**Kick-off: parallel reactor system with robotic sampling**

Process-development chemists run the same reaction under many conditions and lose their days to weighing, sampling and cleaning. We will offer them a plant of eight stirred, jacketed 2 L reactors that doses, samples and analyses by itself. We expect to build four a year, to order. It is a premium product; reliability matters more than cost.

**Use**
- Batches of 0.7 to 2 L at room pressure, in view of the chemist. Stirring at 700 rpm and 0.6 N m.
- One feed per reactor at 3 L/h or more, with the added mass known to 0.1 g.
- Each reactor sampled once an hour, at least 0.5 ml a time, shared between a stored sample and the HPLC. Room for 40 sample tubes, 13 x 100.
- Each reactor can be emptied and washed alone, without mixing batches.

**Place**
- An unclassified, ventilated laboratory with solvent splashes and a service aisle behind the plant.
- Floor length 3.7 m, ceiling 2.4 m, total mass with liquids 500 kg.
- Delivery through doors 900 wide and 2,100 high, and a lift 1,400 deep.

**Must connect to**
- Our standard HPLC stack: 410 wide, 435 deep, 644 high, about 42 kg, bottles on top, 1/16 in capillaries.
- The laboratory's circulators (hose 10 x 3), air at 5 bar, purge gas and 230 V.
- A separate control cabinet: 24 V DC, 30 A per outlet, RS-485 and Ethernet.

**Safety**
- IEC 61010-1, including stability while the plant is moved.
- A person at either end can stop every drive. Loss of air or power must not empty a reactor.

**Making it**
We have machining, welding and sheet-metal work in house. Outside suppliers offer casting, moulding, printing, extrusion, glassblowing, springs, coating and electronics.

## Design

**Four frames that fit a lift**

The lift decides the layout first. A lane needs about 235 mm for vessel, drive and column, so eight lanes in one frame come to 1,880 mm, against a lift 1,400 deep. I split them into two banks of four, each 1,000 wide and 1,072 over its stop button. Between them stand an analysis frame and a feed frame.

The HPLC goes under the sampling robot. Beside it, its 410 mm would stretch the row from 3,314 to 3,724 mm, past the 3.7 m allowed.

Gravity orders each bank. Feed beakers stand on balances at 150 mm, pumps at 530 and a drip tray at 756, with the reactors hung from a plate at 1,396. Suction tubes hang from the pumps into the beakers without touching them, so the balances weigh only beaker and feed. Each product hose falls toward its own receiver on the tray, which the laboratory provides, so batches never share a drain.

The balance, 317 deep with its leads behind it, fits a bank 365 deep. That makes the bank slim and tippy, which I return to below.

The frames are welded 304 tube, 25 x 25 x 1.5, with laser-cut shelves. At four plants a year no casting or extrusion tool pays, and a welded frame leaves no open profile slots to hold solvent. A 3 mm wall would add about 1 kg/m over some 46 m of tube, which uses up the mass margin. Only posts and rails that take rivet nuts get 2 mm.

**Getting a sample out**

One option is a robot that dips into each reactor. It would need about 2.9 m of travel above drives that reach 1.91 m, and a free opening under each drive. Instead, every reactor has a fixed dip tube with a 10 µm filter. An eight-port selector connects one line at a time to a transfer port, and a small Cartesian robot does the rest within 320 x 240 x 123 mm.

The price is line volume. The longest line, 6.2 m of 0.75 bore, holds 0.44 mm² x 6,200 mm = 2.7 ml. A 5 ml syringe draws 4.6 ml, so about 1.8 ml of real sample arrives. Between syringe and probe I put a holding coil: 12 turns of 1.5 bore on an 80 mm spool hold 5.5 ml, so reaction mixture never reaches the syringe or its valve. Afterwards the syringe blows the line back into its reactor and a slug of solvent rinses it.

Suction limits the pace. Water at 0.05 ml/s loses about 0.4 bar in that line, so a draw takes 4.6 / 0.05 = 92 s. Eight samples an hour allow 450 s each.

X and Y use belts and miniature rails. The moving mass is about 2.3 kg; 2.5 m/s² needs 6 N plus friction, and each belt drive is rated at 26 N. Z uses a lead screw, because the needle must push into seals. At the injector, 22 N acts 286 mm in front of the X slide. On the 20 x 25 aluminium arm that gives FL³/3EI = 0.1 mm of bending. With the arm fully forward, the X carriage sees up to 44 N x 0.329 m = 14.5 N m, to be confirmed against the supplier's rating.

The raised needle stays 13 mm deep in an acetal guide, so it enters each port's cone on line. Slides are milled from 6061; dowels locate the arm and the Z column on them, in holes reamed with each pair screwed together. The housing's deck, front panels and hood are folded sheet.

**Turning a shaft through a glass neck**

The vessel is bought glassware with a DN100 flange. Four M5 screws hold its seats and collars to the plate, and four separate knurled screws close the lid. With one set for both, opening the lid would loosen the seats that the vessel stands on.

An 80 W gear motor gives 0.7 N m at 800 rpm, which is 59 W. A rigid coupling would press any misalignment of lid and frame into the glass neck, so a double universal joint sits between spindle and shaft. The spindle has its own pair of 6001 bearings. The whole drive clamps to a 38 mm column at any height and angle and is set to its own lid. The coupler runs 8 mm above the gland. If the knob is loose, a catch screw stops the drive after 6 mm. That leaves 2 mm, while lid, flange and frame stray by 4, so the catch must become adjustable before release.

The 8 mm shaft hangs 365 mm below its PTFE gland. Held rigidly there, it would whirl near 2,000 rpm; the gland has 0.1 mm of play, so the real figure is lower and needs a test.

Housings, spindles and couplers are turned: 32 sets a year suit a lathe, not a mould. The terminal box has a curved back that fits the drive, so it is sintered from nylon powder.

**Draining that fails shut**

A valve that air closes would empty the reactor when air fails. I let a spring lift a PTFE plunger into the glass seat and use air to open it. The spring, 3 mm wire with five coils, has a rate of about 5.8 N/mm. Compressed 20 mm it closes with 116 N; at the full 12 mm stroke it pushes back with 186 N. Air at 5 bar on the piston's 1,103 mm² gives 551 N, so 365 N remain to open it.

**Wires, hoses and building order**

Leads and tubes leave the lids to the rear, and most run down behind the posts. Socket strips hang under the shelves' rear edges, out of the way of spills and facing the aisle. Each bank's board limits its stirrers to 4 x 6.7 = 26.8 A; with 0.5 A for the valves that is 27.3 A, within the cabinet's 30 A. A stop button at each end drops one contactor. It cuts the mains of pumps, HPLC and robot, and one of its poles signals the cabinet to drop the banks' 24 V.

The frames are welded and fitted with castors, and the banks get their pumps and balances. Each is rolled in, braked and linked to its neighbour. Only then do vessels, outlet valves, lids and drives go on, followed by the feed units, HPLC and robot. For service, reactors and drives come off before any link does.

**Against the brief**

- Length 3,314 mm over the stop buttons, 3,331 over the castors' brake pedals, and height 2,106 mm: met, within 3.7 and 2.4 m.
- Doors (900 x 2,100) and lift (1,400): met. With its castors swivelled outward, the largest frame is 1,161 long and 1,827 high; the deepest is then 751, or 840 for a bank on its outriggers.
- Mass: about 400 kg dry, perhaps 430, plus some 45 kg of liquids with the jackets full. Not shown yet: 430 + 45 = 475 kg is under 500 only by estimate, so all frames and units must be weighed before release.
- Stirring at 700 rpm and 0.6 N m: the drive's rating leaves 0.7 - 0.6 = 0.1 N m for the drag of seal and gland; that drag, the motor's heat in its closed can and the shaft's whirl are to be tested. One 60 mm impeller must turn over a full 2 L, so mixing near the top is to be tested.
- Batches of 0.7 to 2 L, in view and at room pressure: met; the filter and temperature probe are both covered at 0.7 L at rest (the vortex while stirring is to be tested), the glass faces the chemist, and the vent has no valve.
- Feed: met at 4.4 L/h. The balances read to 0.01 g, but 0.1 g while dosing is to be tested. At a typical 180 strokes a minute a full pump stroke is about 0.4 ml, so a dose stops no finer than that unless the stroke is shortened.
- Sample of 0.5 ml: met, with 1.8 ml drawn at the longest line; how far solvent left in the line dilutes it is to be tested. Hourly sampling is to be tested.
- Tubes: met, with 47 places; the 48th holds the rinse well.
- Emptying and washing alone: met, with an outlet, hose and wash valve per lane; there is no spray head, so how clean lid and walls become is to be tested.
- HPLC: its space is met, with 410 mm between legs 540 apart and its solvent lines below 1,085 mm under a shelf at 1,292. Its start and data leads aren't in the model yet and must be added.
- Services and cabinet: met, with quick couplings for the circulators' hoses, air and gas inlets, 27.3 A of 30 A, and serial servers for the network.
- Outlets shut on failure: met for air by the springs' 116 N, against under 1 N of liquid on the 9 mm seat; for power, the pilot valves must be specified to vent when unpowered. The rings' friction and tightness on the glass seat are to be tested.
- Stop every drive from either end: met for the dosing pumps, HPLC and robot; for the stirrers it relies on the cabinet dropping their 24 V, to be tested. Someone mid-row is over 1.6 m from a button. The HPLC plugs into the feed frame's switched strip, as on permanent mains its own pump would run on after a stop. Its 600 W / 230 V = 2.6 A bring the contactor to 4.6 A of 9 A, but a stop also ends its run.
- Solvent splashes: to be tested; the robot's slot and rear vents are open, and need a brush seal and splash hoods before release.
- IEC 61010-1 stability: missed while rolling. A bank with pumps and balances, about 84 kg, tips at 824 N x 0.137 m / 1.827 m = 62 N at the top of its columns; a fifth of its weight is 165 N. It must be pushed lengthwise at tray height. Unless the whole row is linked, each bank also needs bolted-on outriggers front and rear, with feet just off the floor 0.42 m from its middle: the push needs 165 N x 1.827 m / 824 N = 0.37 m, and the bank leans a little before they touch. 0.84 m wide, it still passes the doors. Fully loaded and alone it would tip at about 8 degrees, so it never stands unlinked in that state. The analysis and feed frames, rolled in empty, tip at as little as 0.165 m / 1.479 m = 11% of their weight and need outriggers on all four sides. Those at front and rear stay on until the row is linked; those at a side come off as the frame closes on its neighbour, which ends up at most 33 mm away and stops a tip that way. The outriggers' beams, feet and fixings, and the holes for them in the frames, are still to be worked out; the model that follows doesn't have them, and its release waits for them. The outriggers with that lean, the linked row before and after loading, and the rest of the standard are to be tested.
- Cost: not costed.
- Reliability: not shown; the life of seals, pump diaphragms and syringe has to be worked out.

The sample tubes stand about 1.55 m above the floor, and the drives lift off higher still. A broad step 0.3 m high, not in the model yet, is to come with the plant and bring the tubes to 1.25 m. It must be there before the first drive is lifted on; lifting a drive off from it has to be tested. The outlet valve's stem and spigot O-rings, the shaft seals and the needle seals are FFKM, at a higher price: ketones swell FKM, and a swollen stem ring could hold an outlet open. Only the piston's ring, which meets nothing but air, is FKM. The lid's O-ring is silicone encapsulated in FEP, as many solvents swell plain silicone. The heads of all ten pumps and the wash pump's pressure valve are still PVDF, which ketones attack too: before a ketone is dosed or used for washing, the pumps concerned need these parts in PTFE or stainless steel. The drip tray holds about 8.5 L to the brim, but only some 7 L with four 2 L receivers standing in it, short of four full batches. Welds alone hold the tray, as a leaking screw hole in its rim, 11 mm above the tray's floor, would leave only 7 L x 11 / 24 = 3.2 L. The rim stays at 26 mm, as a higher one would get in the way of the circulators' couplings just behind it. The usual demand is the largest vessel and a tenth, 2 L x 1.1 = 2.2 L, and even three spilled batches fit.

design.py (build123d, millimetres) builds the pieces and their assembly, and ends with product, the parts list, where each made piece names the folder of its shop programs. Part 1 of 7:

FILE: design.py
"""Eight-reactor parallel synthesis plant with a sampling robot: two reactor banks, an analysis frame and a feed frame."""

import math
from contextlib import contextmanager
from functools import cache, wraps

from build123d import *


# ---------------------------------------------------------------- sizes: frames
TUBE, TUBE_WALL, TUBE_R, POST_WALL = 25, 1.5, 2.5, 2
WHEEL, CASTOR_H, TRAIL, INSERT_RIM = 75, 90, 33, 3
LEG_Z = CASTOR_H + INSERT_RIM
SHELF_T, SHELF_INSET, SHELF_LIP, NOTCH_PLAY = 3, 5, 25, 0.15
LEFT_BANK, RIGHT_BANK, ANALYSIS, FEED = (-1055, 0, 0), (1115, 60, 0), (-229, 0, 0), (330, 60, 0)  # middle of each front face
BANK_W, BANK_D, BALANCE_Z, PUMP_Z, TRAY_Z = 1000, 365, 150, 530, 756
TRAY_T, TRAY_H = 2, 26
LANE, LANE_Y, POST_Y, REAR_POST_Y = 235, 165, 52.5, 317.5
UPPER_Z, PLATE_Z, PLATE_T, STUB_YS = 790, 1392, 4, (110, 260)
KNOB_ZS = (810, 1022, 1378)  # knobs on the front posts
COLUMN_D, COLUMN_WALL, COLUMN_OFF, COLUMN_Z, COLUMN_TOP = 38, 3, 98, 1294, 1824
DOSING_XS, PUMP_Y, BALANCE_Y = (-356, -132, 132, 356), 15, -10
MANIFOLD_SCREWS, TAIL_OFF, TAIL_Y, TAIL_D, TAIL_L, JACKET_HOSE_D = (-300, 300), 106, 24, 10, 22, 16  # for hose 10 x 3
LANE_VALVE_AT, LANE_VALVE, LANE_VALVE_PORTS = (68, 135), (20, 55), (-47, -24)  # wash valve of a lane: from its axis, width and height, inlet and outlet
ANALYSIS_W, ANALYSIS_D, HPLC_Z, ANALYSIS_TOP = 590, 590, 140, 1296
BEARER_YS, BRACE_ANGLE, PEG_Z, PEG_D, PEG_L = (170, 420), 23, 945, 12, 100
FEED_W, FEED_D, FEED_ZS, FEED_TOP = 505, 420, (BALANCE_Z, 525, 800), 1479
FEED_BALANCES, FEED_BALANCE_Y = (-107, 107), 20
FEED_PUMP, TOP_PUMP, SELECTOR_AT, WASH_VALVE_AT, GAS_VALVE_AT = (-116, 15), (2, 30), (52, 25), (108, 90), (-186, 60)
HOSE_HOLE, LEAD_HOLE, LOOM_HOLE, WIDE_HOLE = 12, 16, 20, 25  # for snap bushings
LINK_L, LINK_W, LINK_T, LINK_PITCH, LINK_SLOT, LINK_YS = 112, 70, 6, 86, 6, (65, 300)  # straps from frame to frame
BANK_LINK_X, ANALYSIS_LINK_X, FEED_LINK_X = 478, 258, 219
BANK_EARTH, ANALYSIS_EARTH, FEED_EARTH = (-40, 330), (245, 440), (214, 372)  # earth studs
LANE_XS = [(k - 1.5) * LANE for k in range(4)]
POST_XS = [(k - 2) * LANE for k in range(5)]

# ---------------------------------------------------------------- sizes: reactor (z from the face of its DN100 flange)
FLANGE_D, FLANGE_T, NECK_D, BORE_D, JACKET_D, GLASS = 138, 11, 120, 110, 160, 4
SEAT_T, LINER_T, RING_T, COLLAR_T = 5, 3, 15, 20
FLANGE_Z = PLATE_Z + PLATE_T + SEAT_T + LINER_T + FLANGE_T
FLOOR_Z, JACKET_Z, OUTLET_Z, LEVEL_Z = -253, -285, -319, -178
STUB_D, STUB_BORE, STUB_FLANGE_D, STUB_FLANGE_T, SEAT_BORE = 36, 20, 54, 8, 9
SPOUT_AT, SPOUT_ANGLE, SPOUT_L = (-8, 0, -293), 25, 60
VENT_AT, JACKET_PORT_ZS, JACKET_PORT_L = (0, -92, -95), (-90, -245), 115
CLAMP_R, CLAMP_ANGLES, LUG_R = 79, (30, 150, 210, 330), 9
MOUNT_R, MOUNT_ANGLES, EAR_R = 77.5, (60, 120, 240, 300), 7  # screws that fix seats and collars to the plate
LID_RING = (120, 4)  # O-ring
PORT_X, PORT_Y, PORT_Z, PORT_TILT, PORT_L = 34, 22, 55, 9, 116
CENTRE_NECK_Z, CENTRE_BORE, CAP_TOP = 166, 17, 3
GLAND_RIM_D, GLAND_RIM, GLAND_NOSE_D, GLAND_PLUG, SHAFT_SEAL = 22, 4, 17.6, 30, (14, 4)  # the rim passes the crests of a GL25 cap, 22.7 (DIN 168)
SHAFT_D, SHAFT_Z, COUPLER_Z = 8, -229, 182  # the coupler runs 8 above the gland; lid, flange and frame stray by 4
SHAFT_END_D, SHAFT_CONE = 7, 2  # the seal's lip, 7.7, passes the cross hole untouched and rides up a cone of 14 degrees
IMPELLER_D, IMPELLER_T, IMPELLER_Z, BLADE_W, BLADE_ANGLE = 60, 1.5, -227, 12, 45
PROBE_D, PROBE_L, PROBE_NECK = 6, 390, 30  # Pt100: its sheath, and the neck tube that stands on the cap
DOSE_D, WASH_D, SAMPLE_D, VENT_D = 6, 3, 1.6, 6  # tubes through the caps: bores 4, 2, 0.75 and 4
GAS_OFF, WASH_OFF, VENT_OFF = 4.4, 3.6, -2  # from the middle of their caps
DIP_D, DIP_WALL, DIP_BEND_R, DIP_X, DIP_Z, DIP_PROUD, FILTER_L = 6, 1.5, 30, 37, -206, 12, 12  # sheath of the sample line, between impeller and wall
HOSE_D, HOSE_END = 8, (-72, 955)  # an outlet's own hose ends above a 2 L beaker on the drip tray: from the lane's axis, and height

# ---------------------------------------------------------------- sizes: outlet valve (z from the glass outlet's face)
VALVE_STROKE, PISTON_BORE, STEM_D = 12, 40, 14
VALVE_BODY_D, VALVE_BODY_T, VALVE_NECK_D = 66, 18, 40
HEAD_Z, HEAD_COLLAR_Z, HEAD_ROOF_Z, HEAD_TOP_Z, AIR_PORT_Z = -53, -33, -39, -15, -42
BARREL_D, BARREL_Z, BARREL_FLOOR, BARREL_THREAD = 63.5, -128, 5, (48, 1.5)
PISTON_Z, PISTON_T, STEM_JOINT_Z = -73, 12, -16
PISTON_RING, STEM_RING, STEM_RING_ZS, SPIGOT_RING, SPIGOT_RING_Z = (35, 2.5), (11, 1.5), (-22, 6), (17, 1.5), 4
SPRING_D, SPRING_WIRE, SPRING_COILS, SPRING_FREE = 32, 3, 5, 70
SPRING_FITTED = PISTON_Z - BARREL_Z - BARREL_FLOOR
TIE_R, TIE_ANGLES, LUG_PLATE_T, SHOE_T, SHOE_LINER_T = 40, (38, 142, 218, 322), 4, 12, 2

# ---------------------------------------------------------------- sizes: stirrer drive (z from the housing's lower face)
DRIVE_Z, DRIVE_D, HOUSING_H, NOSE_D, NOSE_H = 1699, 89, 128, 48, 10
CAN_D, CAN_WALL, CAN_H, BAND_H, CAP_H, SPIGOT_D, SPIGOT_H = 88.9, 2, 51, 12, 20, 84.7, 4
MOTOR_D, GEAR_D, GEAR_Z, GEAR_PCD, GEAR_PILOT, GEAR_SHAFT, GEAR_RATIO = 63, 70, 45, 60, 32, 8, 4
SPINDLE_BEARING, BEARING_ZS, SPINDLE_SCREW_Z, SPINDLE_SCREW_ANGLE = "6001", (-6, 12), 34, 120
CIRCLIP_T, CIRCLIP_GROOVE = 1.2, (29.4, 1.3)  # DIN 472 28 x 1.2
CAN_SCREW_R, ARM_D, ARM_ZS, ARM_GRIP = 38.8, 12, (24, 104), 13
SLEEVE_D, SLEEVE_H, SLEEVE_Z, SLEEVE_SCREW_R, SLEEVE_PLAY = 70, 120, 4, 27, 0.4
LOCK_KNOB_L, DRIVE_DROP = 25, 6  # the knob clamps the sleeve at any height and angle; loose, the drive sinks onto a catch screw
BOX_OUT, BOX_W, BOX_Z, BOX_H, BOX_WALL, BOX_LID_T = 82, 40, 25, 80, 3, 5
BOX_SCREW_ZS, BOX_GLAND, BOX_MOTOR_GLAND, BOX_TIE = (40, 76), (58, -7), (56, 10), (72, 10)
SHIELD_BORE, MOTOR_LEAD_D, MOTOR_LEAD_ANGLE, ENCODER_D = 70, 5, 45, 50  # the lead of motor and encoder leaves by the white band, toward the rear
VENT_PLUG, VENT_PLUG_Z, VENT_PLUG_ANGLE = (16, 7), 107, 50  # black plug beside the terminal box: head, and its angle from the front
BREATHER_D, BREATHER_OUT, BREATHER_Z = 3, 62, 46
COUPLING_D, COUPLING_H, COUPLING_SCREW_ZS, COUPLING_CROSS_ZS, HUB_DEEP = 24, 66, (7, 59), (20, 46), 14
COUPLER_H, COUPLER_SCREW_Z, COUPLER_DEEP = 24, 16, 20
CROSS_SINK, SLEEVE_SEAT, COUPLER_SEAT, COUPLER_D = 8, 8, 10, 30  # counterbore of the cross screws, and its floor from the axis
ARM_SPAN = COLUMN_OFF * math.sqrt(2)

# ---------------------------------------------------------------- sizes: bought units
PUMP_W, PUMP_L, PUMP_H, PUMP_HEAD_Y, PUMP_AXIS_Z, PUMP_STROKE = 100, 165, 163, 200, 100, 1.25
PRESSURE_VALVE_H = 40
PUMP_FEET, PUMP_PORT_ZS, PUMP_RAKE, PUMP_SOCKET, PUMP_CORD = ((-40, 90), (40, 90)), (28, 175), 12, (38, 13), (-43, 7)
SCALE_W, SCALE_D, SCALE_H, SCALE_FOOT, PAN, PAN_Y = 208, 317, 86, 8, 165, 205
BIG_PAN, BIG_H, BIG_AT = (350, 250), 138, (-14, 20)
HPLC_W, HPLC_D, HPLC_HS, OVEN_W, HPLC_AT = 345, 435, (144, 144, 187, 86, 83), 410, (21, 45)
SELECTOR, SELECTOR_AXIS_Z, SELECTOR_FEET = (120, 170, 118), 75, ((-40, 80), (40, 80))
VALVE_FEET, PIPE_Z = ((-12, 0), (12, 0)), 18
CASE_W, CASE_D, CASE_H, CASE_T, CASE_Y = 48, 165, 140, 1.5, 170  # control box
CASE_FEET, CASE_LID_ZS, ISLAND_SCREWS, LOOM_AT, ENTRY_HOLE = ((0, 30), (0, 135)), (25, 115), ((0, 20), (0, 110)), (0, 140), 32
CASE_SOCKET, CASE_POWER, SOCKET_L = (8, 65), (8, 100), 8
BANK_BOARD, BANK_BOARD_HOLES, BOARD_T, STANDOFF = (150, 120), [(x, y) for x in (-70, 70) for y in (-55, 55)] + [(0, 0)], 1.6, 8
BANK_PLUGS = {"supply": (48, -53), "bus": (-46, -53), "valve island": (54, 53),
              **{f"{name} {k + 1}": (x, y + 33 - 22 * k) for k in range(4) for name, x, y in (("stirrer", 22, 0), ("encoder", 10, 4), ("wash valve", 10, -4), ("Pt100", -11, 4))}}
# Socket strips hang under the rear edge of the pump shelves and face the rear; the serial servers hang under the lowest shelves
STRIP_L, STRIP_H, STRIP_T, STRIP_INSET, STRIP_X, STRIP_FEET = 440, 40, 30, 10, 250, ((-200, -16), (200, -16))
OUTLET_XS, STRIP_INLET_X, STRIP_BREAKER_X, STRIP_EARTH_X = (-130, -65, 0, 65, 130), 178, -178, 210
SERVER, SERVER_FEET, BANK_SERVER, FEED_SERVER = (180, 90, 30), ((-80, 0), (80, 0)), (-244, 255), (0, 245)
SERVER_PORTS = [(x, y) for y in (20, -20) for x in range(-60, 61, 30)]  # eight serial, supply, network
# Contactor box behind the HPLC
MAINS_BOX, MAINS_BOX_AT, MAINS_WALL, MAINS_LID, MAINS_FEET = (200, 60, 150), (-20, 478), 3, 15, ((-60, 30), (60, 30))
MAINS_GLANDS = {"left bank": (-1, 18, 62), "handler": (-1, 42, 62), "left stop": (-1, 18, 88), "handler stop": (-1, 42, 88),
                "feed frame": (1, 18, 62), "right bank": (1, 42, 62), "right stop": (1, 30, 88)}  # side, y, z
MAINS_SOCKET, LOOP_SOCKET, CONTACTOR, CONTACTOR_Y, CONTACTOR_HOLES = (30, 118), (30, 118), (45, 57, 58), 7, ((-17.5, -25), (17.5, 25))
# A stop button stands out from each end of the row, on the rear leg at the drip tray's height, and faces the front
STOP_BOX, STOP_FEET, STOP_BRACKET_W, STOP_Z = (68, 72), ((-26, -26), (26, 26)), 72, 742

# ---------------------------------------------------------------- sizes: liquid handler (from the middle of the housing's front, at the deck)
HANDLER = (-225, 330, 1353)
DECK_W, DECK_Y, DECK_T, SKIRT, HOUSE_W, HOUSE_D = 546, (-320, 178), 2, 38, 534, 170
DECK_FEET, SKIRT_SCREWS = [(x, y) for x in (-200, 200) for y in (-290, 140)], ((262, -15), (262, -28))
SIDE_T, HOUSE_H, HOOD_H, PANEL_T, PANEL_Y, SEAM_Z = 8, 400, 90, 2, 3, 134
SIDE_FEET, PANEL_LIP, HOOD_SCREW_Z, BACK_SCREW_ZS = (30, 140), 20, 325, (25, 285)
LOW_SCREW_ZS, HIGH_SCREW_ZS, HEAD_STRIP_ZS = (25, 110), (160, 290), (302, 322)
SLOT_X, SLOT_Z = (-185, 247), (217, 274)
PANEL_SCREW_ZS = (*LOW_SCREW_ZS, *HIGH_SCREW_ZS, sum(HEAD_STRIP_ZS) / 2)
INNER, SIDE_X, PANEL_SCREW_Y = HOUSE_W / 2 - SIDE_T, (HOUSE_W - SIDE_T) / 2, 15
# The guides
BED_Y, BED_Z, BED_T, BED_SCREW_YS, PANEL_STAY_XS = (25, 128), 189, 8, (40, 114), (-131, -8.5)
X_RANGE, Y_RANGE, Z_RANGE, SYRINGE_RANGE = (-40, 280), (-160, 80), (-92, 31), (-5, 55)
ARM_X, PROBE_Y, NUT_Z = -110, -125, 376
RAILS = {15: dict(w=15, h=10, pitch=40, sink=4.5, top=16, gap=4, wide=32, long=58.8, holes=(25, 25), deep=4),
         12: dict(w=12, h=8, pitch=25, sink=4.5, top=13, gap=3, wide=27, long=34.7, holes=(15, 20), deep=3.5),
         9: dict(w=9, h=6.5, pitch=20, sink=3.5, top=10, gap=2, wide=20, long=28.9, holes=(10, 15), deep=3)}
X_RAIL, Y_RAIL, Z_RAIL, SYRINGE_RAIL = 400, 280, 158, 95
SYRINGE_RAIL_SIZE = 12  # its carriage bears the plunger's thrust, which acts beside the screw
X_RAIL_Y, X_BLOCK_X, X_BELT_Y, X_MOTOR_X, X_IDLER_X, X_STOP_Y = 44, 28, 82, -232, 247, 66
SLIDE_T, X_SLIDE_X, X_SLIDE_Y, ARM_SCREW_YS = 8, (-14, 56), (24, 82), (32, 62)
ARM_W, ARM_H, ARM_Y = 20, 25, (-329, 82)
ARM_DOWEL, ARM_DOWELS, Z_DOWEL, Z_DOWEL_OFF, Z_FIX_OFF = (4, 12), ((6, 28), (6, 78)), (3, 16), 10.5, 4.5
Y_MOTOR_Y, Y_IDLER_Y, Y_BELT_X, MOTOR_PLATE_T, MOTOR_PLATE_YS, GUARD_SCREW_YS = 106, -311, -20, 4, (47, 73), (-277, -52)
Y_SLIDE_X, Y_SLIDE_HALF, END_CAP_T, END_CAP_SCREWS = (-27, 47), 22, 4, ((-4, 6), (4, 19))
Z_AXIS, Z_BAR_W, Z_BAR_T, Z_BAR_Z, Z_BAR_SCREW, Z_COVER_ZS = (31, 2), 28, 10, (214, 427), 8, (298, 398)
NUT_BLOCK_X, NUT_BLOCK_Y, NUT_BLOCK_H, Z_NUT_SCREW, Z_LEAD = (20, 48), (-12, 15.5), 24, 7, 8
PROBE_X, HOLDER_X, HOLDER_Z, HOLDER_SCREW_YS, PROBE_TIP, FOOT_T, TOP_T = 61, 80, (-67, 14), (-7.5, 8), -194, 4, 6
GUIDE_D, GUIDE_H, GUIDE_SEAT, GUIDE_BORE, GUIDE_CONE = 7, 12, 5, 1.8, 5  # the raised needle stays 13 deep in its guide
PULLEY_OD, PULLEY_TEETH, BELT_W, BELT_T, BELT_PITCH = 12.22, 20, 6, 0.63, 2
BUFFER_D, BUFFER_H, CLAMP_SCREW = 10, 22, 7
NEMA17, NEMA11, PILOT_D = (42.3, 31, 3), (28, 23, 2.5), 22  # flange, hole pitch, thread
RAIL_Z = BED_Z + BED_T
X_SLIDE_Z = RAIL_Z + RAILS[15]["top"]
ARM_Z = X_SLIDE_Z + SLIDE_T
Y_SLIDE_Z = ARM_Z + ARM_H + RAILS[12]["top"]
X_BELT_Z, Y_BELT_Z = RAIL_Z + 6.5, ARM_Z + ARM_H / 2
X_RAIL_X = ARM_X + X_BLOCK_X + sum(X_RANGE) / 2
Y_RAIL_Y = PROBE_Y + sum(Y_RANGE) / 2
Z_RAIL_Z = NUT_Z + sum(Z_RANGE) / 2 + 2
X_STOPS = (ARM_X + X_RANGE[0] + X_SLIDE_X[0] - BUFFER_D / 2, ARM_X + X_RANGE[1] + X_SLIDE_X[1] + BUFFER_D / 2)
Y_STOP = PROBE_Y + Y_RANGE[1] + Y_SLIDE_HALF + BUFFER_D / 2
X_SENSOR, Y_SENSOR_Y, Z_SENSOR, X_CLAMP_X, BELT_R = (-135, 65), -55, (33.5, 17.5), 21, (PULLEY_OD + BELT_T) / 2
X_SENSOR_HOLE, Z_CLIP_ZS, MAGNET_D, MAGNET_T, Y_MAGNET_X, Z_MAGNET = (-156, 65), (285, 410), 6, 3, 21, (40, 9.5)
SUPPLY_AT, SUPPLY_HOLES, MAIN_BOARD, MAIN_BOARD_AT = (-80, 85), (117, 77), (220, 100), (125, 245)
MAIN_BOARD_HOLES = [(x, y) for x in (-105, 0, 105) for y in (-45, 45)]
MAIN_INPUTS = ("X home", "Y home", "Z home", "syringe home", "syringe valve index", "injector position", "selector index", "gas pressure")
MAIN_PLUGS = {"supply": (-88, -40), "stop": (-70, -40), "bus": (-11, -41),
              **{f"{name} motor": (29 * k - 91, -20) for k, name in enumerate(("X", "Y", "Z", "syringe", "syringe valve", "injector", "selector"))},
              **{f"{name} valve": (26 * k + 29, -40) for k, name in enumerate(("rinse", "wash", "gas"))},
              **{name: (12 * k + 11, 39) for k, name in enumerate(MAIN_INPUTS)}}
INLET_AT, INLET_CUT, SOCKET_AT, ENTRY_AT = (-200, 70), (27.5, 32), (200, 70), (160, 145)  # on the back panel
STOP_LEAD_AT = (-185, 25)  # the stop circuit's lead comes through a gland in the deck
DECK_EARTH, PANEL_EARTH = (-215, 60), (-240, 130)
PORT_XS, PORT_BAR_X, PORT_BAR_Y, PORT_BAR_Z, PORT_BAR_T = (-74, -49, -24), (-124, -13), -50, 196, 10
PORT_BAR_SCREWS, RINSE_VALVE_X, VALVE_LEAD_Z = (-117, -20), -115, 170
NEEDLE_D, CONE_D, NEEDLE_SEAL, NEEDLE_DEEP, PORT_HEAD = 1.5, 6, (1.2, 4, 4), 16, 1.5  # needle ports: lead-in, the seal's bore, outside and height, depth of the seat
# Syringe pump on the hood
ROOF_Z = HOUSE_H + PANEL_T
PUMP_BOX_X, PUMP_BOX_Y, PUMP_BOX_H, PUMP_BOX_FEET, PUMP_BOX_SCREW_Z = (-228, -33), (17, 158), 174, (30, 140), 49
REAR_LEG, PUMP_BACK_SCREW_ZS = 60, (20, 100, 135)  # the covers' rear legs are short enough for the brake
SYRINGE_X, SYRINGE_Y, FOLLOWER_Z, SYRINGE_SCREW_X, SYRINGE_RAIL_Y, SYRINGE_LEAD = -16, 60, 23, -67, 84, 2
FOLLOWER_H, TONGUE_W, TONGUE_T, SYRINGE_MOTOR_Z, SYRINGE_VALVE_Z, SYRINGE_NUT_SCREW = 22, 10, 8, 107, 155, 8
ELBOW_AT, ROD_AT, ROOF_HOLE, SYRINGE_SENSOR, COVER_SCREWS = (-143, 75), (-115, 36), (-143, 110), (103, 18), ((-89, 46), (-58, 46))
# Holding coil behind the pump: 12 turns of FEP tube 3 x 1.5 hold 5.5 ml, more than the syringe's 5
SPOOL_AT, SPOOL_D, SPOOL_RIM_D, SPOOL_L, SPOOL_T, SPOOL_SCREWS = (-130, 62), 80, 92, 48, 3, ((-20, 0), (20, 0))
COIL_TUBE, COIL_TURNS, COIL_PITCH = 3, 12, 3.1
# Injector on the deck
INJECTOR_X, INJECTOR_Y, INJECTOR_W, INJECTOR_Z, INJECTOR_T, INJECTOR_AXIS_Z = (-255, -49), -262, 100, (19, 116), 1.5, 66
INJECTOR_SCREW_XS, STAND_X, STAND_W, STAND_H, STAND_KNOB_Z = (-237, -72), -157, 50, 73, 64
BODY_D, BODY_L, BODY_PCD, INJECTOR_GEAR_PCD, INJECTOR_SCREW = 48, 50, 42, 28, 12
INJECTOR_PORT, INJECTOR_LEAD = (20, 42), (32, 84)  # the needle port's mouth from the flange and the axis; the way of the switch's lead
VALVE_HEAD, STATOR, STATOR_THREAD, STATOR_PORT_DEEP = (34, 14), (30, 12), (4.83, 0.794), 7  # diameter and length; coned ports 10-32 UNF for 1/16 in tube
STATOR_PORTS = {"waste": 30, "loop in": 150, "pump": 210, "column": 270, "loop out": 330}  # radial, from the rear upward; the sixth, on top, takes the needle
# Sample block and rack
BLOCK_X, BLOCK_Y, BLOCK_H, BLOCK_T, BLOCK_FEET, BLOCK_SCREW_Z = (-2, 242), (-315, -45), 175, 2, (-270, -90), 122
BLOCK_PORT_XS, RACK_T, RACK_GRID, RACK_PITCH, RACK_SCREW_Y, VIAL_D = (33, 71, 88, 118, 163), 24, (8, 6), (26, 36), -180, 13
VIAL_DEEP, WELL_TAILS, WELL_TUBES_Z = 93, (-3.5, 2.5), 45
RACK_FLOOR, PILLAR_GRID, PILLAR_L = (204, 212, 2), (156, 144), 70


# ================================================================ features that the pieces share
UP, DOWN, RIGHT, LEFT, REAR, FRONT = (Vector(v) for v in ((0, 0, 1), (0, 0, -1), (1, 0, 0), (-1, 0, 0), (0, 1, 0), (0, -1, 0)))
CUT = Mode.SUBTRACT
PITCH = {2.5: 0.45, 3: 0.5, 4: 0.7, 5: 0.8, 6: 1, 8: 1.25, 10: 1.5}
CLEAR = {2.5: 2.9, 3: 3.4, 4: 4.5, 5: 5.5, 6: 6.6}
SS304, SS303, SS316, AL, AL_SHEET, STEEL = "stainless steel 304", "stainless steel 303", "stainless steel 316", "aluminium 6061-T6", "aluminium 5052-H32", "steel DC01"
BRUSHED, POLISHED, WHITE, IVORY, BLACK, RED = "stainless steel", "chrome", "#d9dde3 paint", "#cfd0cb paint", "#17181b plastic", "#c3161c plastic"
ANODISED, BRIGHT, DARK, GREY, TEFLON = "#15161a anodised", "polished aluminium", "#15161a paint", "#5c5f5c paint", "#eeeeea plastic"
PIECES, OPEN = {}, []


def piece(name, **entry):
    """Enters a piece in the parts list. Its shape carries the holes, threads, folds and profile that the shop needs."""
    def enter(make):
        @cache
        @wraps(make)
        def build():
            OPEN.append({"holes": [], "threads": [], "folds": [], "profile": None, "entry": entry})
            part = make()
            part.features = OPEN.pop()
            if part.features["threads"]:
                entry["threads"] = part.features["threads"]
            return part
        build.title, PIECES[name] = name, entry
        return build
    return enter


def made(name, material, finish, **more):
    return piece(name, folder=name.lower().replace(" ", "_"), material=material, finish=finish, **more)


def bought(name, sold_as, material, finish, grams, **more):
    return piece(name, bought=sold_as, material=material, finish=finish, grams=grams, **more)


def aim(at, way, x=None):
    """The place at a point whose z axis points that way."""
    return Location(Plane(Vector(at), x_dir=x, z_dir=Vector(way)))


def polar(r, angle, z=0):
    return Vector(r * math.cos(math.radians(angle)), r * math.sin(math.radians(angle)), z)


def round_x(r, angles):
    return [(p.X, p.Y) for p in (polar(r, a) for a in angles)]


def grid(dx, dy):
    return [(a * dx / 2, b * dy / 2) for a in (-1, 1) for b in (-1, 1)]


def span(size, middle=0):
    return (middle - size / 2, middle + size / 2)


def block(xs, ys, zs, mode=Mode.ADD, r=0, about=Axis.Z):
    """A box between those limits, with the edges along one axis rounded."""
    with BuildPart(mode=Mode.PRIVATE) as box:
        with Locations((sum(xs) / 2, sum(ys) / 2, sum(zs) / 2)):
            Box(*(abs(b - a) for a, b in (xs, ys, zs)))
        if r:
            fillet(box.edges().filter_by(about), r)
    add(box.part, mode=mode)


def boss(d, at, way, length, mode=Mode.ADD):
    with Locations(aim(at, way)):
        Cylinder(d / 2, length, align=(Align.CENTER, Align.CENTER, Align.MIN), mode=mode)


def outline(plane, corners):
    """A face through the corners (x, y) or (x, y, radius)."""
    with BuildSketch(plane, mode=Mode.PRIVATE) as sketch:
        with BuildLine():
            Polyline([c[:2] for c in corners], close=True)
        make_face()
        for x, y, r in (c for c in corners if len(c) > 2):
            fillet(sketch.vertices().sort_by_distance((x, y, 0))[0], r)
    return sketch.sketch


def prism(plane, corners, depth, mode=Mode.ADD, both=False):
    extrude(outline(plane, corners), depth, dir=plane.z_dir, both=both, mode=mode)


def spun(corners, mode=Mode.ADD):
    """A body of revolution about z through (r, z) or (r, z, radius)."""
    revolve(outline(Plane.XZ, corners), Axis.Z, mode=mode)


def turned(corners):
    """A turned body through (diameter, z) or (diameter, z, chamfer)."""
    points, profile = [Vector(c[0] / 2, c[1]) for c in corners], []
    for k, (p, c) in enumerate(zip(points, corners)):
        ends = [p + (points[(k + step) % len(points)] - p).normalized() * c[2] for step in (-1, 1)] if len(c) > 2 else [p]
        profile += [(round(e.X, 4), round(e.Y, 4)) for e in ends]
    OPEN[-1]["profile"] = profile
    spun(profile)


def cross_tapped(m, d, z):
    """A thread from the front right through a shaft."""
    tapped(m, (0, -d / 2, z), REAR, d)


def thread(male, d, start, end, pitch=None):
    OPEN[-1]["threads"].append({"male": male, "d": d, "pitch": pitch or PITCH[d], "from": list(Vector(start)), "to": list(Vector(end))})


def drilled(d, at, way, depth, ream=False, counterbore=None, blind=False, countersink=None):
    """A hole, with a counterbore (diameter, depth) or a countersink of 90 degrees if it has one."""
    boss(d, at, way, depth, CUT)
    if counterbore:
        boss(counterbore[0], at, way, counterbore[1], CUT)
    if countersink:
        with Locations(aim(at, way)):
            Cone(countersink / 2, d / 2, (countersink - d) / 2, align=(Align.CENTER, Align.CENTER, Align.MIN), mode=CUT)
    OPEN[-1]["holes"].append({"d": d, "at": Vector(at), "way": Vector(way), "depth": depth, "ream": ream, "counterbore": counterbore, "blind": blind, "countersink": countersink})


def tapped(m, at, way, depth, blind=False, pitch=None):
    """A metric thread; a blind one is drilled two pitches deeper."""
    pitch = pitch or PITCH[m]
    core = round(m - pitch + 0.001, 1) if m != 2.5 else 2.05
    boss(m, at, way, depth, CUT)
    if blind:
        boss(core, at, way, depth + 2 * pitch, CUT)
    thread(False, m, at, Vector(at) + Vector(way) * depth, pitch)
    OPEN[-1]["holes"].append({"d": core, "at": Vector(at), "way": Vector(way), "depth": depth, "tap": m, "pitch": pitch, "blind": blind})


def flange(plane, t, root, out, width, leg, angle=90):
    """A leg bent up from a sheet that lies on the plane, with an inside radius of one thickness. The bend starts at root and runs across out."""
    side = Plane(plane.from_local_coords(root), x_dir=plane.x_dir * out[0] + plane.y_dir * out[1], z_dir=(plane.x_dir * out[0] + plane.y_dir * out[1]).cross(plane.z_dir))
    centre, along = Vector(0, 2 * t), polar(leg, angle)
    with BuildSketch(side, mode=Mode.PRIVATE) as section:
        with BuildLine():
            outer, inner = (CenterArc(centre, r, -90, angle) for r in (2 * t, t))
            Polyline(outer @ 1, outer @ 1 + along, inner @ 1 + along, inner @ 1)
            Line(inner @ 0, outer @ 0)
        make_face()
    extrude(section.sketch, width / 2, both=True)
    OPEN[-1]["folds"].append({"plane": plane, "t": t, "root": root, "out": out, "width": width, "angle": angle})


def folded(plane, xs, ys, t, **heights):
    """A sheet on the plane with square flanges left, right, low and high; all sizes are outside sizes."""
    x0, x1, y0, y1 = (v + way * 2 * t * (side in heights) for v, way, side in zip((*xs, *ys), (1, -1, 1, -1), ("left", "right", "low", "high")))
    prism(plane, [(x0, y0), (x1, y0), (x1, y1), (x0, y1)], t)
    roots = {"left": ((x0, (y0 + y1) / 2), (-1, 0), y1 - y0), "right": ((x1, (y0 + y1) / 2), (1, 0), y1 - y0), "low": (((x0 + x1) / 2, y0), (0, -1), x1 - x0), "high": (((x0 + x1) / 2, y1), (0, 1), x1 - x0)}
    for side, height in heights.items():
        flange(plane, t, *roots[side], height - 2 * t)


def roof(z):
    """The plane of a sheet whose flanges hang down; its y runs to the front."""
    return Plane((0, 0, z), x_dir=RIGHT, z_dir=DOWN)


def grip(d, z0, z1, flutes=12):
    """Finger flutes round a cap or knob."""
    with Locations((0, 0, (z0 + z1) / 2)):
        with PolarLocations(d / 2, flutes):
            Box(1.2, d * 1.1 / flutes, z1 - z0, mode=CUT)


# ================================================================ standard parts
HEADS = {"ISO4762": {2.5: (4.5, 2.5, 2), 3: (5.5, 3, 2.5), 4: (7, 4, 3), 5: (8.5, 5, 4)}, "ISO7380": {3: (5.7, 1.65, 2), 4: (7.6, 2.2, 2.5), 5: (9.5, 2.75, 3), 6: (10.5, 3.3, 4)}}
NUTS = {"ISO4032": ("Nut", {4: (7, 3.2)}), "ISO4035": ("Thin nut", {5: (8, 2.5)}), "ISO10511": ("Stiff nut", {4: (7, 3.2), 6: (10, 5.2)})}  # across flats, high
CLINCH = {3: (4.2, 6.3, 1.5), 4: (5.4, 7.9, 2)}  # hole, body, high
RIVET_HOLE, RIVET_HEAD = 7, 1
BEARINGS = {"6001": (12, 17.1, 28, 8)}  # bore, inner ring, outside, width


@cache
def screw(standard, m, length):
    @piece(f"{ {'ISO4762': 'Cap screw', 'ISO7380': 'Button screw', 'ISO4026': 'Set screw'}[standard]} M{m}x{length}", bought=f"{standard} M{m}x{length}")
    def make_screw():
        d, high, key = HEADS[standard][m] if standard in HEADS else (m, 0, m / 2)
        head = {"ISO4762": [(m / 2, 0), (d / 2, 0), (d / 2, 0.9 * high), (0.45 * d, high)], "ISO7380": [(m / 2, 0), (d / 2, 0), (d / 2, 0.15 * high), (0.41 * d, 0.6 * high), (0.62 * key, high)], "ISO4026": [(m / 2, 0)]}[standard]
        with BuildPart() as part:
            spun([(0, -length), (0.38 * m, -length), (m / 2, 0.12 * m - length), *head, (0, high)])
            with BuildSketch(Plane.XY.offset(high)):
                RegularPolygon(key / 2, 6, major_radius=False)
            extrude(amount=-0.55 * (high or m), mode=CUT)
        return part.part
    return make_screw


@cache
def hex_nut(standard, m):
    name, (across, high) = NUTS[standard][0], NUTS[standard][1][m]

    @piece(f"{name} M{m}", bought=f"{standard} M{m}")
    def make_hex_nut():
        with BuildPart() as part:
            with BuildSketch():
                RegularPolygon(across / 2, 6, major_radius=False)
            extrude(amount=high)
            if standard == "ISO10511":
                spun([(0, high), (0.47 * across, high), (0.4 * across, high + 1.8), (0, high + 1.8)])
            boss(m, (0, 0, 0), UP, 2 * high, CUT)
        return part.part
    return make_hex_nut


@cache
def clinch_nut(m):
    hole, body, high = CLINCH[m]

    @piece(f"Clinch nut M{m}", bought=f"CLINCH M{m}")
    def make_clinch_nut():
        with BuildPart() as part:
            spun([(m / 2, -0.9), (hole / 2, -0.9), (hole / 2, 0), (body / 2, 0), (body / 2, high), (m / 2, high)])
        return part.part
    return make_clinch_nut


@cache
def dowel(d, length):
    @piece(f"Dowel pin {d}x{length}", bought=f"ISO2338 {d}x{length}")
    def make_dowel():
        with BuildPart() as part:
            spun([(0, 0), (0.4 * d, 0), (d / 2, d / 10), (d / 2, length - d / 10), (0.4 * d, length), (0, length)])
        return part.part
    return make_dowel


TOOTHED = {3: (3.2, 6, 0.4), 4: (4.3, 8, 0.5)}  # bore, outside, thick


@cache
def toothed_washer(m):
    bore, outside, t = TOOTHED[m]

    @bought(f"Toothed washer M{m}", f"serrated lock washer DIN 6798 A {bore}, stainless", "stainless spring steel 301", BRUSHED, m / 50)
    def make_toothed_washer():  # bites through the powder coat and so earths the sheet
        with BuildPart() as part:
            with BuildSketch():
                Circle(outside / 2)
                Circle(bore / 2, mode=CUT)
                with PolarLocations(outside / 2, 10):
                    Rectangle(1.4, 0.3, mode=CUT)
            extrude(amount=t)
        return part.part
    return make_toothed_washer


@bought("Rivet nut", "blind rivet nut M5, flat head, sheet 0.5-3, stainless", SS304, BRUSHED, 2)
def make_rivet_nut():
    with BuildPart() as part:  # drawn filling its hole, without the fold behind the wall
        spun([(2.5, -12), (RIVET_HOLE / 2 - 0.4, -12), (RIVET_HOLE / 2, -11.6), (RIVET_HOLE / 2, 0), (5, 0), (5, RIVET_HEAD), (2.8, RIVET_HEAD), (2.8, -6.5), (2.5, -6.5)])
        thread(False, 5, (0, 0, -6.5), (0, 0, -12))
    return part.part


@cache
def spacer(m, length):
    @bought(f"Spacer M{m}x{length}", f"aluminium round spacer M{m} x {length}, plain, outside {2 * m}", "aluminium", "aluminium", 2)
    def make_spacer():
        with BuildPart() as part:
            boss(2 * m, (0, 0, 0), UP, length)
            boss(m + 0.35, (0, 0, 0), UP, length, CUT)
        return part.part
    return make_spacer


@piece("Magnet", bought=f"MAGNET {MAGNET_D}x{MAGNET_T}")
def make_magnet():
    with BuildPart() as part:
        boss(MAGNET_D, (0, 0, 0), UP, MAGNET_T)
    return part.part


RING_TERMINAL, RING_TERMINAL_T, RING_BARREL, RING_SLEEVE = "crimp ring terminal M4, blue, 1.5-2.5 mm2", 0.8, 4, (7.8, 18.3)


@bought("Ring terminal", RING_TERMINAL, "copper, tinned", "tin", 0.74)
def make_ring_terminal():
    with BuildPart() as part:
        boss(8.5, (0, 0, 0), UP, RING_TERMINAL_T)
        block((0, RING_SLEEVE[0] - 0.2), span(0.85 * RING_BARREL), (0, RING_TERMINAL_T))
        boss(4.3, (0, 0, 0), UP, RING_TERMINAL_T, CUT)
        with BuildSketch(Plane.YZ.offset(RING_SLEEVE[0] - 0.8)):
            with Locations((0, RING_BARREL / 2)):
                Circle(RING_BARREL / 2)
                Circle(RING_BARREL / 2 - RING_TERMINAL_T, mode=CUT)
        extrude(amount=4.8)
    return part.part


@bought("Ring terminal sleeve", RING_TERMINAL, "PVC", "blue plastic", 0.09)
def make_ring_terminal_sleeve():
    with BuildPart() as part:
        with BuildSketch(Plane.YZ.offset(RING_SLEEVE[0])):
            with Locations((0, RING_BARREL / 2)):
                Circle(2.45)
                Circle(RING_BARREL / 2 + 0.03, mode=CUT)
        extrude(amount=RING_SLEEVE[1] - RING_SLEEVE[0])
        fillet(part.edges().group_by(Axis.X)[-1].sort_by(SortBy.RADIUS)[-1], 0.2)
    return part.part


@bought("Cable clip", "self-adhesive cable clip 13 x 13 for 3 to 4 mm", "PA6", BLACK, 0.5)
def make_cable_clip():
    with BuildPart() as part:
        block(span(13), span(13), (0, 1.5), r=2)
        block(span(6), span(7), (1.5, 7), r=2, about=Axis.X)
        boss(4, (-3, 0, 3.5), RIGHT, 6, CUT)
    return part.part


@cache
def o_ring(bore, cord, material="rubber FFKM"):
    @piece(f"O-ring {bore}x{cord}", bought=f"ORING {bore}x{cord}", material=material, finish="black rubber")
    def make_o_ring():
        with BuildPart() as ring:
            Torus((bore + cord) / 2, cord / 2)
        return ring.part
    return make_o_ring


@cache
def bearing(size):
    bore, middle, outside, width = BEARINGS[size]

    def make_ring(inside, across):
        with BuildPart() as ring:
            boss(across, (0, 0, 0), UP, width)
            boss(inside, (0, 0, 0), UP, width, CUT)
        return ring.part
    return (piece(f"Bearing {size} outer ring", bought=f"BEARING {size}")(lambda: make_ring(middle + 0.2, outside)),
            piece(f"Bearing {size} inner ring", bought=f"BEARING {size}")(lambda: make_ring(bore, middle)))


@cache
def knob(m, length, d, tip=""):
    @bought(f"Knob M{m}x{length}", f"knurled knob {d} with stainless stud M{m} x {length}{tip}", "PA6", BLACK, round(d * d / 70 + m * m * length / 160))
    def make_knob():
        with BuildPart() as part:
            spun([(0, -length), (m / 2, -length), (m / 2, 0), (d / 4, 0), (d / 4, d / 8), (d / 2, d / 8), (d / 2, d / 2, d / 12), (0, d / 2)])
            grip(d, d / 8, d / 2, 8)
            thread(True, m, (0, 0, 0), (0, 0, -length))
        return part.part
    return make_knob


@bought("Thumb nut", "knurled cap nut 14 with brass insert M5", "PA6", BLACK, 2)
def make_thumb_nut():
    with BuildPart() as part:
        spun([(0, 0), (7, 0), (7, 8, 1), (3.5, 8), (3.5, 15, 2), (0, 15)])
        grip(14, 0, 8, 8)
        tapped(5, (0, 0, 0), UP, 9)
    return part.part


@cache
def bumper(d, high):
    @piece(f"Bumper {d}x{high}", bought=f"FOOT {d}x{high}")
    def make_bumper():
        with BuildPart() as part:
            spun([(0, 0), (d / 2, 0), (0.42 * d, -high), (0, -high)])
        return part.part
    return make_bumper


@piece("Stand-off", bought=f"STANDOFF M3x{STANDOFF}")
def make_standoff():
    with BuildPart() as part:
        boss(4.2, (0, 0, 0), UP, STANDOFF)
        boss(3, (0, 0, 0), UP, STANDOFF, CUT)
    return part.part


def cable_gland(name, m, pitch, long, cable, across, grams):
    @bought(name, f"cable gland M{m} x {pitch}, thread {long} long, nylon, for 3 to {cable} mm", "PA6", BLACK, grams)
    def make_gland():
        bore, cap = cable / 2, across / 2 - 0.2
        with BuildPart() as part:
            spun([(bore, -long), (m / 2, -long), (m / 2, 0), (cap, 0), (cap, across, across / 5), (bore, across)])
            with BuildSketch():
                RegularPolygon(across / 2, 6, major_radius=False)
                Circle(bore, mode=CUT)
            extrude(amount=4)
            thread(True, m, (0, 0, 0), (0, 0, -long), pitch)
        return part.part
    return make_gland


make_cable_gland, make_small_cable_gland = cable_gland("Cable gland", 12, 1.5, 6, 6.5, 15, 4), cable_gland("Small cable gland", 8, 1.25, 10, 5.5, 11, 2)


@cache
def bushing(hole, sheet, sealed=False):
    """Lines a hole for leads or tubes. The sheet reaches from z = 0 down, and two fingers spring out under it. A sealed one has a membrane for each lead of a bank's loom."""
    r, low, finger = hole / 2 - 0.05, -sheet - 7, 3
    name, sold_as = ("Cable entry", f"snap-in cable entry IP65 with {len(LOOM_LEADS)} membranes") if sealed else ("Snap bushing", "nylon snap bushing")

    @bought(f"{name} {hole}x{sheet}", f"{sold_as} for a hole of {hole} in {sheet} mm sheet", "PA6", BLACK, round(hole / (4 if sealed else 20), 1))
    def make_bushing():
        with BuildPart() as part:
            spun([(r - 0.5, low + 1.5), (r, low + 1.5), (r + 0.55, -sheet - 0.6), (r + 0.55, -sheet), (r - 0.5, -sheet)])
            block(span(2 * hole), span(finger), (low, 0), Mode.INTERSECT)
            spun([(r - 1, low), (r, low), (r, 0), (r + 1.5, 0), (r + 1.5, 1.5, 0.5), (r - 1, 1.5, 1)])
            block(span(2 * hole), span(finger + 1.2), (-sheet, 0.5 - sheet), CUT)
            for y in span(finger + 0.6):
                block(span(2 * hole), span(0.6, y), (low + 1.5, -sheet), CUT)
            if sealed:
                boss(hole, (0, 0, 0), UP, 1.5)
                for at, d in LOOM_LEADS:
                    boss(d + 0.1, at, UP, 1.5, CUT)
        return part.part
    return make_bushing


def panel_socket(name, m, poles, grams):
    @bought(name, f"circular panel socket M{m}, {poles}, keyed, IP67", "brass", "nickel", grams)
    def make_socket():
        r = m / 2
        with BuildPart() as part:
            spun([(0, -SOCKET_L), (r, -SOCKET_L), (r, 0), (r + 2, 0), (r + 2, 2), (r, 2), (r, 10), (r - 1.5, 10), (r - 1.5, 3), (0, 3)])
            block(span(1.5), (r - 3, r - 1), (3, 10))
            thread(True, m, (0, 0, 0), (0, 0, -SOCKET_L), 1)
        return part.part
    return make_socket


make_panel_socket, make_power_socket = panel_socket("Panel socket", 16, "12 poles of 3 A", 22), panel_socket("Power socket", 20, "2 poles of 35 A", 36)
make_mains_socket = panel_socket("Mains socket", 20, "shrouded pins for live, neutral and earth, 250 V 16 A", 34)


@cache
def lock_nut(m, pitch):
    @bought(f"Lock nut M{m}", f"panel nut M{m} x {pitch}", "brass", "nickel", round(m / 4))
    def make_lock_nut():
        with BuildPart() as part:
            with BuildSketch():
                RegularPolygon(m / 2 + 2, 6, major_radius=False)
            extrude(amount=3)
            tapped(m, (0, 0, 0), UP, 3, pitch=pitch)
        return part.part
    return make_lock_nut


# ================================================================ frames
BANK_LEGS = [(x, y) for x in (TUBE / 2 - BANK_W / 2, 0, BANK_W / 2 - TUBE / 2) for y in (TUBE / 2, BANK_D - TUBE / 2)]
ANALYSIS_LEGS = [(x, y + ANALYSIS_D / 2) for x, y in grid(ANALYSIS_W - TUBE, ANALYSIS_D - TUBE)]
FEED_LEGS = [(x, y + FEED_D / 2) for x, y in grid(FEED_W - TUBE, FEED_D - TUBE)]
BANK_LINKS, FEED_LINKS = ([(side * x, y) for side in (-1, 1) for y in LINK_YS] for x in (BANK_LINK_X, FEED_LINK_X))
ANALYSIS_LINKS = [(side * ANALYSIS_LINK_X, y + frame[1]) for side, frame in ((-1, LEFT_BANK), (1, FEED)) for y in LINK_YS]
BANK_STRIPS, FEED_STRIP = [(x, BANK_D - STRIP_INSET) for x in (-STRIP_X, STRIP_X)], (0, FEED_D - STRIP_INSET)  # middle of the sockets' face
STOP_X, STOP_Y = (BANK_W + STOP_BRACKET_W) / 2, BANK_D - (TUBE + PLATE_T) / 2
MANIFOLD_Y = REAR_POST_Y + TUBE / 2 + RIVET_HEAD
BRACE_RISE = ANALYSIS_TOP - PLATE_T - HPLC_Z
BRACE_L = BRACE_RISE / math.cos(math.radians(BRACE_ANGLE))


def tube(length, wall=TUBE_WALL):
    """Square tube along z from 0."""
    with BuildSketch(mode=Mode.PRIVATE) as section:
        RectangleRounded(TUBE, TUBE, TUBE_R)
        RectangleRounded(TUBE - 2 * wall, TUBE - 2 * wall, TUBE_R - wall, mode=CUT)
    extrude(section.sketch, length)

def plain_tube(name, length):
    @made(name, SS304, BRUSHED)
    def make_tube():
        with BuildPart() as part:
            tube(length)
        return part.part
    return make_tube


def pipe(d, wall, length):
    boss(d, (0, 0, 0), UP, length)
    boss(d - 2 * wall, (0, 0, 0), UP, length, CUT)


def shelf(width, depth, legs, lip=0):
    """A plate, its top at z = 0, notched round the legs that it is welded to; its ends may be folded down between them."""
    end = width / 2 - SHELF_INSET - (2 * SHELF_T if lip else 0)
    block((-end, end), (SHELF_INSET, depth - SHELF_INSET), (-SHELF_T, 0))
    for x, y in legs:
        block(span(TUBE + 2 * NOTCH_PLAY, x), span(TUBE + 2 * NOTCH_PLAY, y), (-SHELF_T, 0), CUT)
    for side in (-1, 1) if lip else ():
        flange(roof(0), SHELF_T, (side * end, -depth / 2), (side, 0), depth - 2 * (TUBE + NOTCH_PLAY), lip - 2 * SHELF_T)


def cut_holes(d, centres, zs):
    for x, y in centres:
        boss(d, (x, y, zs[0]), UP, zs[1] - zs[0], CUT)


def shifted(points, by):
    return [(x + by[0], y + by[1]) for x, y in points]


def strip_feet(strips):
    return [foot for at in strips for foot in shifted(STRIP_FEET, at)]


def base_holes(links, earth, feet):
    """In a frame's lowest shelf."""
    cut_holes(CLEAR[6], links, (-SHELF_T, 0))
    cut_holes(CLEAR[4], [earth] + feet, (-SHELF_T, 0))


make_bank_leg = plain_tube("Bank leg", TRAY_Z - LEG_Z)
make_bank_side_rail = plain_tube("Bank side rail", BANK_D - 2 * TUBE)
make_bank_back_rail = plain_tube("Bank back rail", (BANK_W - 3 * TUBE) / 2)
make_tray_stub = plain_tube("Tray stub", UPPER_Z - TRAY_Z - TRAY_T)
make_partition_rail = plain_tube("Partition rail", REAR_POST_Y - POST_Y - TUBE)
make_front_post = plain_tube("Front post", PLATE_Z - UPPER_Z)
make_rear_post = plain_tube("Rear post", PLATE_Z - UPPER_Z - TUBE)
make_analysis_leg = plain_tube("Analysis leg", ANALYSIS_TOP - PLATE_T - LEG_Z)
make_analysis_rail = plain_tube("Analysis rail", ANALYSIS_W - 2 * TUBE)
make_feed_leg = plain_tube("Feed leg", FEED_TOP - SHELF_T - LEG_Z)
make_feed_front_rail = plain_tube("Feed front rail", FEED_W - 2 * TUBE)
make_feed_side_rail = plain_tube("Feed side rail", FEED_D - 2 * TUBE)


@made("Screen post", SS304, BRUSHED)
def make_screen_post():
    with BuildPart() as part:
        tube(PLATE_Z - UPPER_Z, POST_WALL)
        for z in KNOB_ZS:
            drilled(RIVET_HOLE, (0, -TUBE / 2, z - UPPER_Z), REAR, POST_WALL)
    return part.part


@made("Long rail", SS304, BRUSHED)
def make_long_rail():
    with BuildPart() as part:
        tube(4 * LANE + TUBE, POST_WALL)
        for x in MANIFOLD_SCREWS:
            drilled(RIVET_HOLE, (0, TUBE / 2, x + 2 * LANE + TUBE / 2), FRONT, POST_WALL)
    return part.part


@made("Brace", SS304, BRUSHED)
def make_brace():
    mitre = polar(1, 90 - BRACE_ANGLE)
    with BuildPart() as part:
        with BuildSketch(Plane.XY.offset(-TUBE)):
            RectangleRounded(TUBE, TUBE, TUBE_R)
            RectangleRounded(TUBE - 2 * TUBE_WALL, TUBE - 2 * TUBE_WALL, TUBE_R - TUBE_WALL, mode=CUT)
        extrude(amount=BRACE_L + 2 * TUBE)
        split(bisect_by=Plane((0, 0, 0), z_dir=(mitre.X, 0, mitre.Y)), keep=Keep.TOP)
        split(bisect_by=Plane((0, 0, BRACE_L), z_dir=(mitre.X, 0, mitre.Y)), keep=Keep.BOTTOM)
    return part.part


@made("Hose peg", SS304, BRUSHED)
def make_hose_peg():
    with BuildPart() as part:
        boss(PEG_D, (0, 0, 0), UP, PEG_L)
    return part.part


COLUMN_LOCK_Z, COLUMN_STOP_Z = DRIVE_Z + SLEEVE_Z + SLEEVE_H / 2, DRIVE_Z + SLEEVE_Z - DRIVE_DROP - HEADS["ISO4762"][5][0] / 2


@made("Column", SS304, POLISHED)
def make_column():
    with BuildPart() as part:
        pipe(COLUMN_D, COLUMN_WALL, COLUMN_TOP - COLUMN_Z)
        tapped(5, (COLUMN_D / 2, 0, COLUMN_STOP_Z - COLUMN_Z), LEFT, COLUMN_WALL + 0.3)  # for the catch screw, at the rear
    return part.part


@made("Column bracket", SS304, BRUSHED)
def make_column_bracket():
    reach, post = REAR_POST_Y - TUBE / 2 - LANE_Y - COLUMN_OFF, LANE / 2 - COLUMN_OFF
    with BuildPart() as part:
        prism(Plane.XY.offset(-PLATE_T / 2), [(-25, -25, 12), (post + TUBE / 2, -25, 12), (post + TUBE / 2, reach), (post - TUBE / 2, reach), (-25, 20, 12)], PLATE_T)
        cut_holes(8, [(0, 0)], span(PLATE_T))  # vent for the column
    return part.part


@made("Stop bracket", SS304, BRUSHED)
def make_stop_bracket():
    with BuildPart() as part:
        block(span(STOP_BRACKET_W), span(STOP_BOX[0]), (-PLATE_T, 0), r=4)
        cut_holes(CLEAR[4], STOP_FEET, (-PLATE_T, 0))
        tapped(12, (0, 0, 0), DOWN, PLATE_T, pitch=1.5)
    return part.part


@made("Balance shelf", SS304, BRUSHED)
def make_balance_shelf():
    with BuildPart() as part:
        shelf(BANK_W, BANK_D, BANK_LEGS, SHELF_LIP)  # the lips take the frame links' load to the legs
        base_holes(BANK_LINKS, BANK_EARTH, shifted(SERVER_FEET, BANK_SERVER))
        cut_holes(CLEAR[3], shifted(CASE_FEET, (0, CASE_Y)), (-SHELF_T, 0))
        cut_holes(24, shifted([CASE_SOCKET], (0, CASE_Y)), (-SHELF_T, 0))
        cut_holes(28, shifted([CASE_POWER], (0, CASE_Y)), (-SHELF_T, 0))
    return part.part


@made("Pump shelf", SS304, BRUSHED)
def make_pump_shelf():
    with BuildPart() as part:
        shelf(BANK_W, BANK_D, BANK_LEGS)
        cut_holes(CLEAR[4], strip_feet(BANK_STRIPS), (-SHELF_T, 0))
        for x in DOSING_XS:
            cut_holes(CLEAR[5], shifted(PUMP_FEET, (x, PUMP_Y)), (-SHELF_T, 0))
            cut_holes(HOSE_HOLE, [(x, PUMP_Y + PUMP_HEAD_Y)], (-SHELF_T, 0))
    return part.part


@made("Drip tray", SS304, BRUSHED)
def make_drip_tray():
    with BuildPart() as part:  # the TIG beads that close the four corners after folding are not drawn
        folded(Plane.XY, span(BANK_W), (0, BANK_D), TRAY_T, left=TRAY_H, right=TRAY_H, low=TRAY_H, high=TRAY_H)
    return part.part


@made("Reactor plate", SS304, BRUSHED)
def make_reactor_plate():
    zs = span(PLATE_T)
    with BuildPart() as part:  # turned over for the right bank
        block(span(4 * LANE + TUBE + 6), (POST_Y - TUBE / 2 - 3, REAR_POST_Y + TUBE / 2 + 3), zs, r=3)
        for x in LANE_XS:
            cut_holes(FLANGE_D + 2, [(x, LANE_Y)], zs)
            cut_holes(CLEAR[6], [(x + p.X, LANE_Y + p.Y) for p in (polar(CLAMP_R, a) for a in CLAMP_ANGLES)], zs)
            cut_holes(CLEAR[5], shifted(round_x(MOUNT_R, MOUNT_ANGLES) + [LANE_VALVE_AT], (x, LANE_Y)), zs)
            cut_holes(COLUMN_D + 0.4, [(x + COLUMN_OFF, LANE_Y + COLUMN_OFF)], zs)
    return part.part


@made("HPLC shelf", SS304, BRUSHED)
def make_hplc_shelf():
    with BuildPart() as part:
        shelf(ANALYSIS_W, ANALYSIS_D, ANALYSIS_LEGS)
        base_holes(ANALYSIS_LINKS, ANALYSIS_EARTH, shifted(MAINS_FEET, MAINS_BOX_AT))
    return part.part


@made("Handler shelf", SS304, BRUSHED)
def make_handler_shelf():
    with BuildPart() as part:
        block(span(ANALYSIS_W), (0, ANALYSIS_D), (-PLATE_T, 0), r=TUBE_R)
    return part.part


@made("Feed base", SS304, BRUSHED)
def make_feed_base():
    with BuildPart() as part:
        shelf(FEED_W, FEED_D, FEED_LEGS)
        base_holes(FEED_LINKS, FEED_EARTH, shifted(SERVER_FEET, FEED_SERVER))
    return part.part


@made("Feed shelf", SS304, BRUSHED)
def make_feed_shelf():
    with BuildPart() as part:
        shelf(FEED_W, FEED_D, FEED_LEGS)
        cut_holes(CLEAR[4], strip_feet([FEED_STRIP]), (-SHELF_T, 0))
    return part.part


@made("Feed pump shelf", SS304, BRUSHED)
def make_feed_pump_shelf():
    with BuildPart() as part:
        shelf(FEED_W, FEED_D, FEED_LEGS)
        cut_holes(CLEAR[5], shifted(PUMP_FEET, FEED_PUMP) + shifted(SELECTOR_FEET, SELECTOR_AT), (-SHELF_T, 0))
        cut_holes(HOSE_HOLE, shifted([(0, PUMP_HEAD_Y)], FEED_PUMP), (-SHELF_T, 0))
        cut_holes(CLEAR[4], strip_feet([FEED_STRIP]), (-SHELF_T, 0))
    return part.part


@made("Feed top", SS304, BRUSHED)
def make_feed_top():
    with BuildPart() as part:
        block(span(FEED_W), (0, FEED_D), (-SHELF_T, 0), r=TUBE_R)
        cut_holes(CLEAR[5], shifted(PUMP_FEET, TOP_PUMP), (-SHELF_T, 0))
        cut_holes(CLEAR[4], shifted(VALVE_FEET, WASH_VALVE_AT) + shifted(VALVE_FEET, GAS_VALVE_AT), (-SHELF_T, 0))
        cut_holes(HOSE_HOLE, shifted([(0, PUMP_HEAD_Y)], TOP_PUMP), (-SHELF_T, 0))
    return part.part


@made("Frame link", SS304, BRUSHED)
def make_frame_link():
    with BuildPart() as part:  # a bank is rolled without its reactors and drives; they go on once the row is braked and linked, and come off before a link does
        with BuildSketch():
            RectangleRounded(LINK_L, LINK_W, 6)
            with GridLocations(LINK_PITCH, 0, 2, 1):
                SlotCenterToCenter(LINK_SLOT, CLEAR[6], mode=CUT)
        extrude(amount=LINK_T)
    return part.part


@bought("Leg insert", "threaded tube insert 25 x 25 x 1.5, M10", "PA6-GF30", BLACK, 22)
def make_leg_insert():
    with BuildPart() as part:
        block(span(TUBE), span(TUBE), (0, INSERT_RIM), r=TUBE_R)
        block(span(TUBE - 2 * TUBE_WALL + 0.08), span(TUBE - 2 * TUBE_WALL + 0.08), (INSERT_RIM, 28), r=2)
        tapped(10, (0, 0, 0), UP, 28)
    return part.part


@bought("Column plug", "tube end plug for tube dia. 38 x 3, chromed", "ABS", POLISHED, 9)
def make_column_plug():
    ribs = COLUMN_D / 2 - COLUMN_WALL + 0.04  # as fitted: the ribs yield to the tube's bore
    with BuildPart() as part:
        spun([(0, -12), (ribs - 1, -12), (ribs, -10), (ribs, 0), (COLUMN_D / 2, 0), (COLUMN_D / 2, 3, 1), (0, 3)])
    return part.part
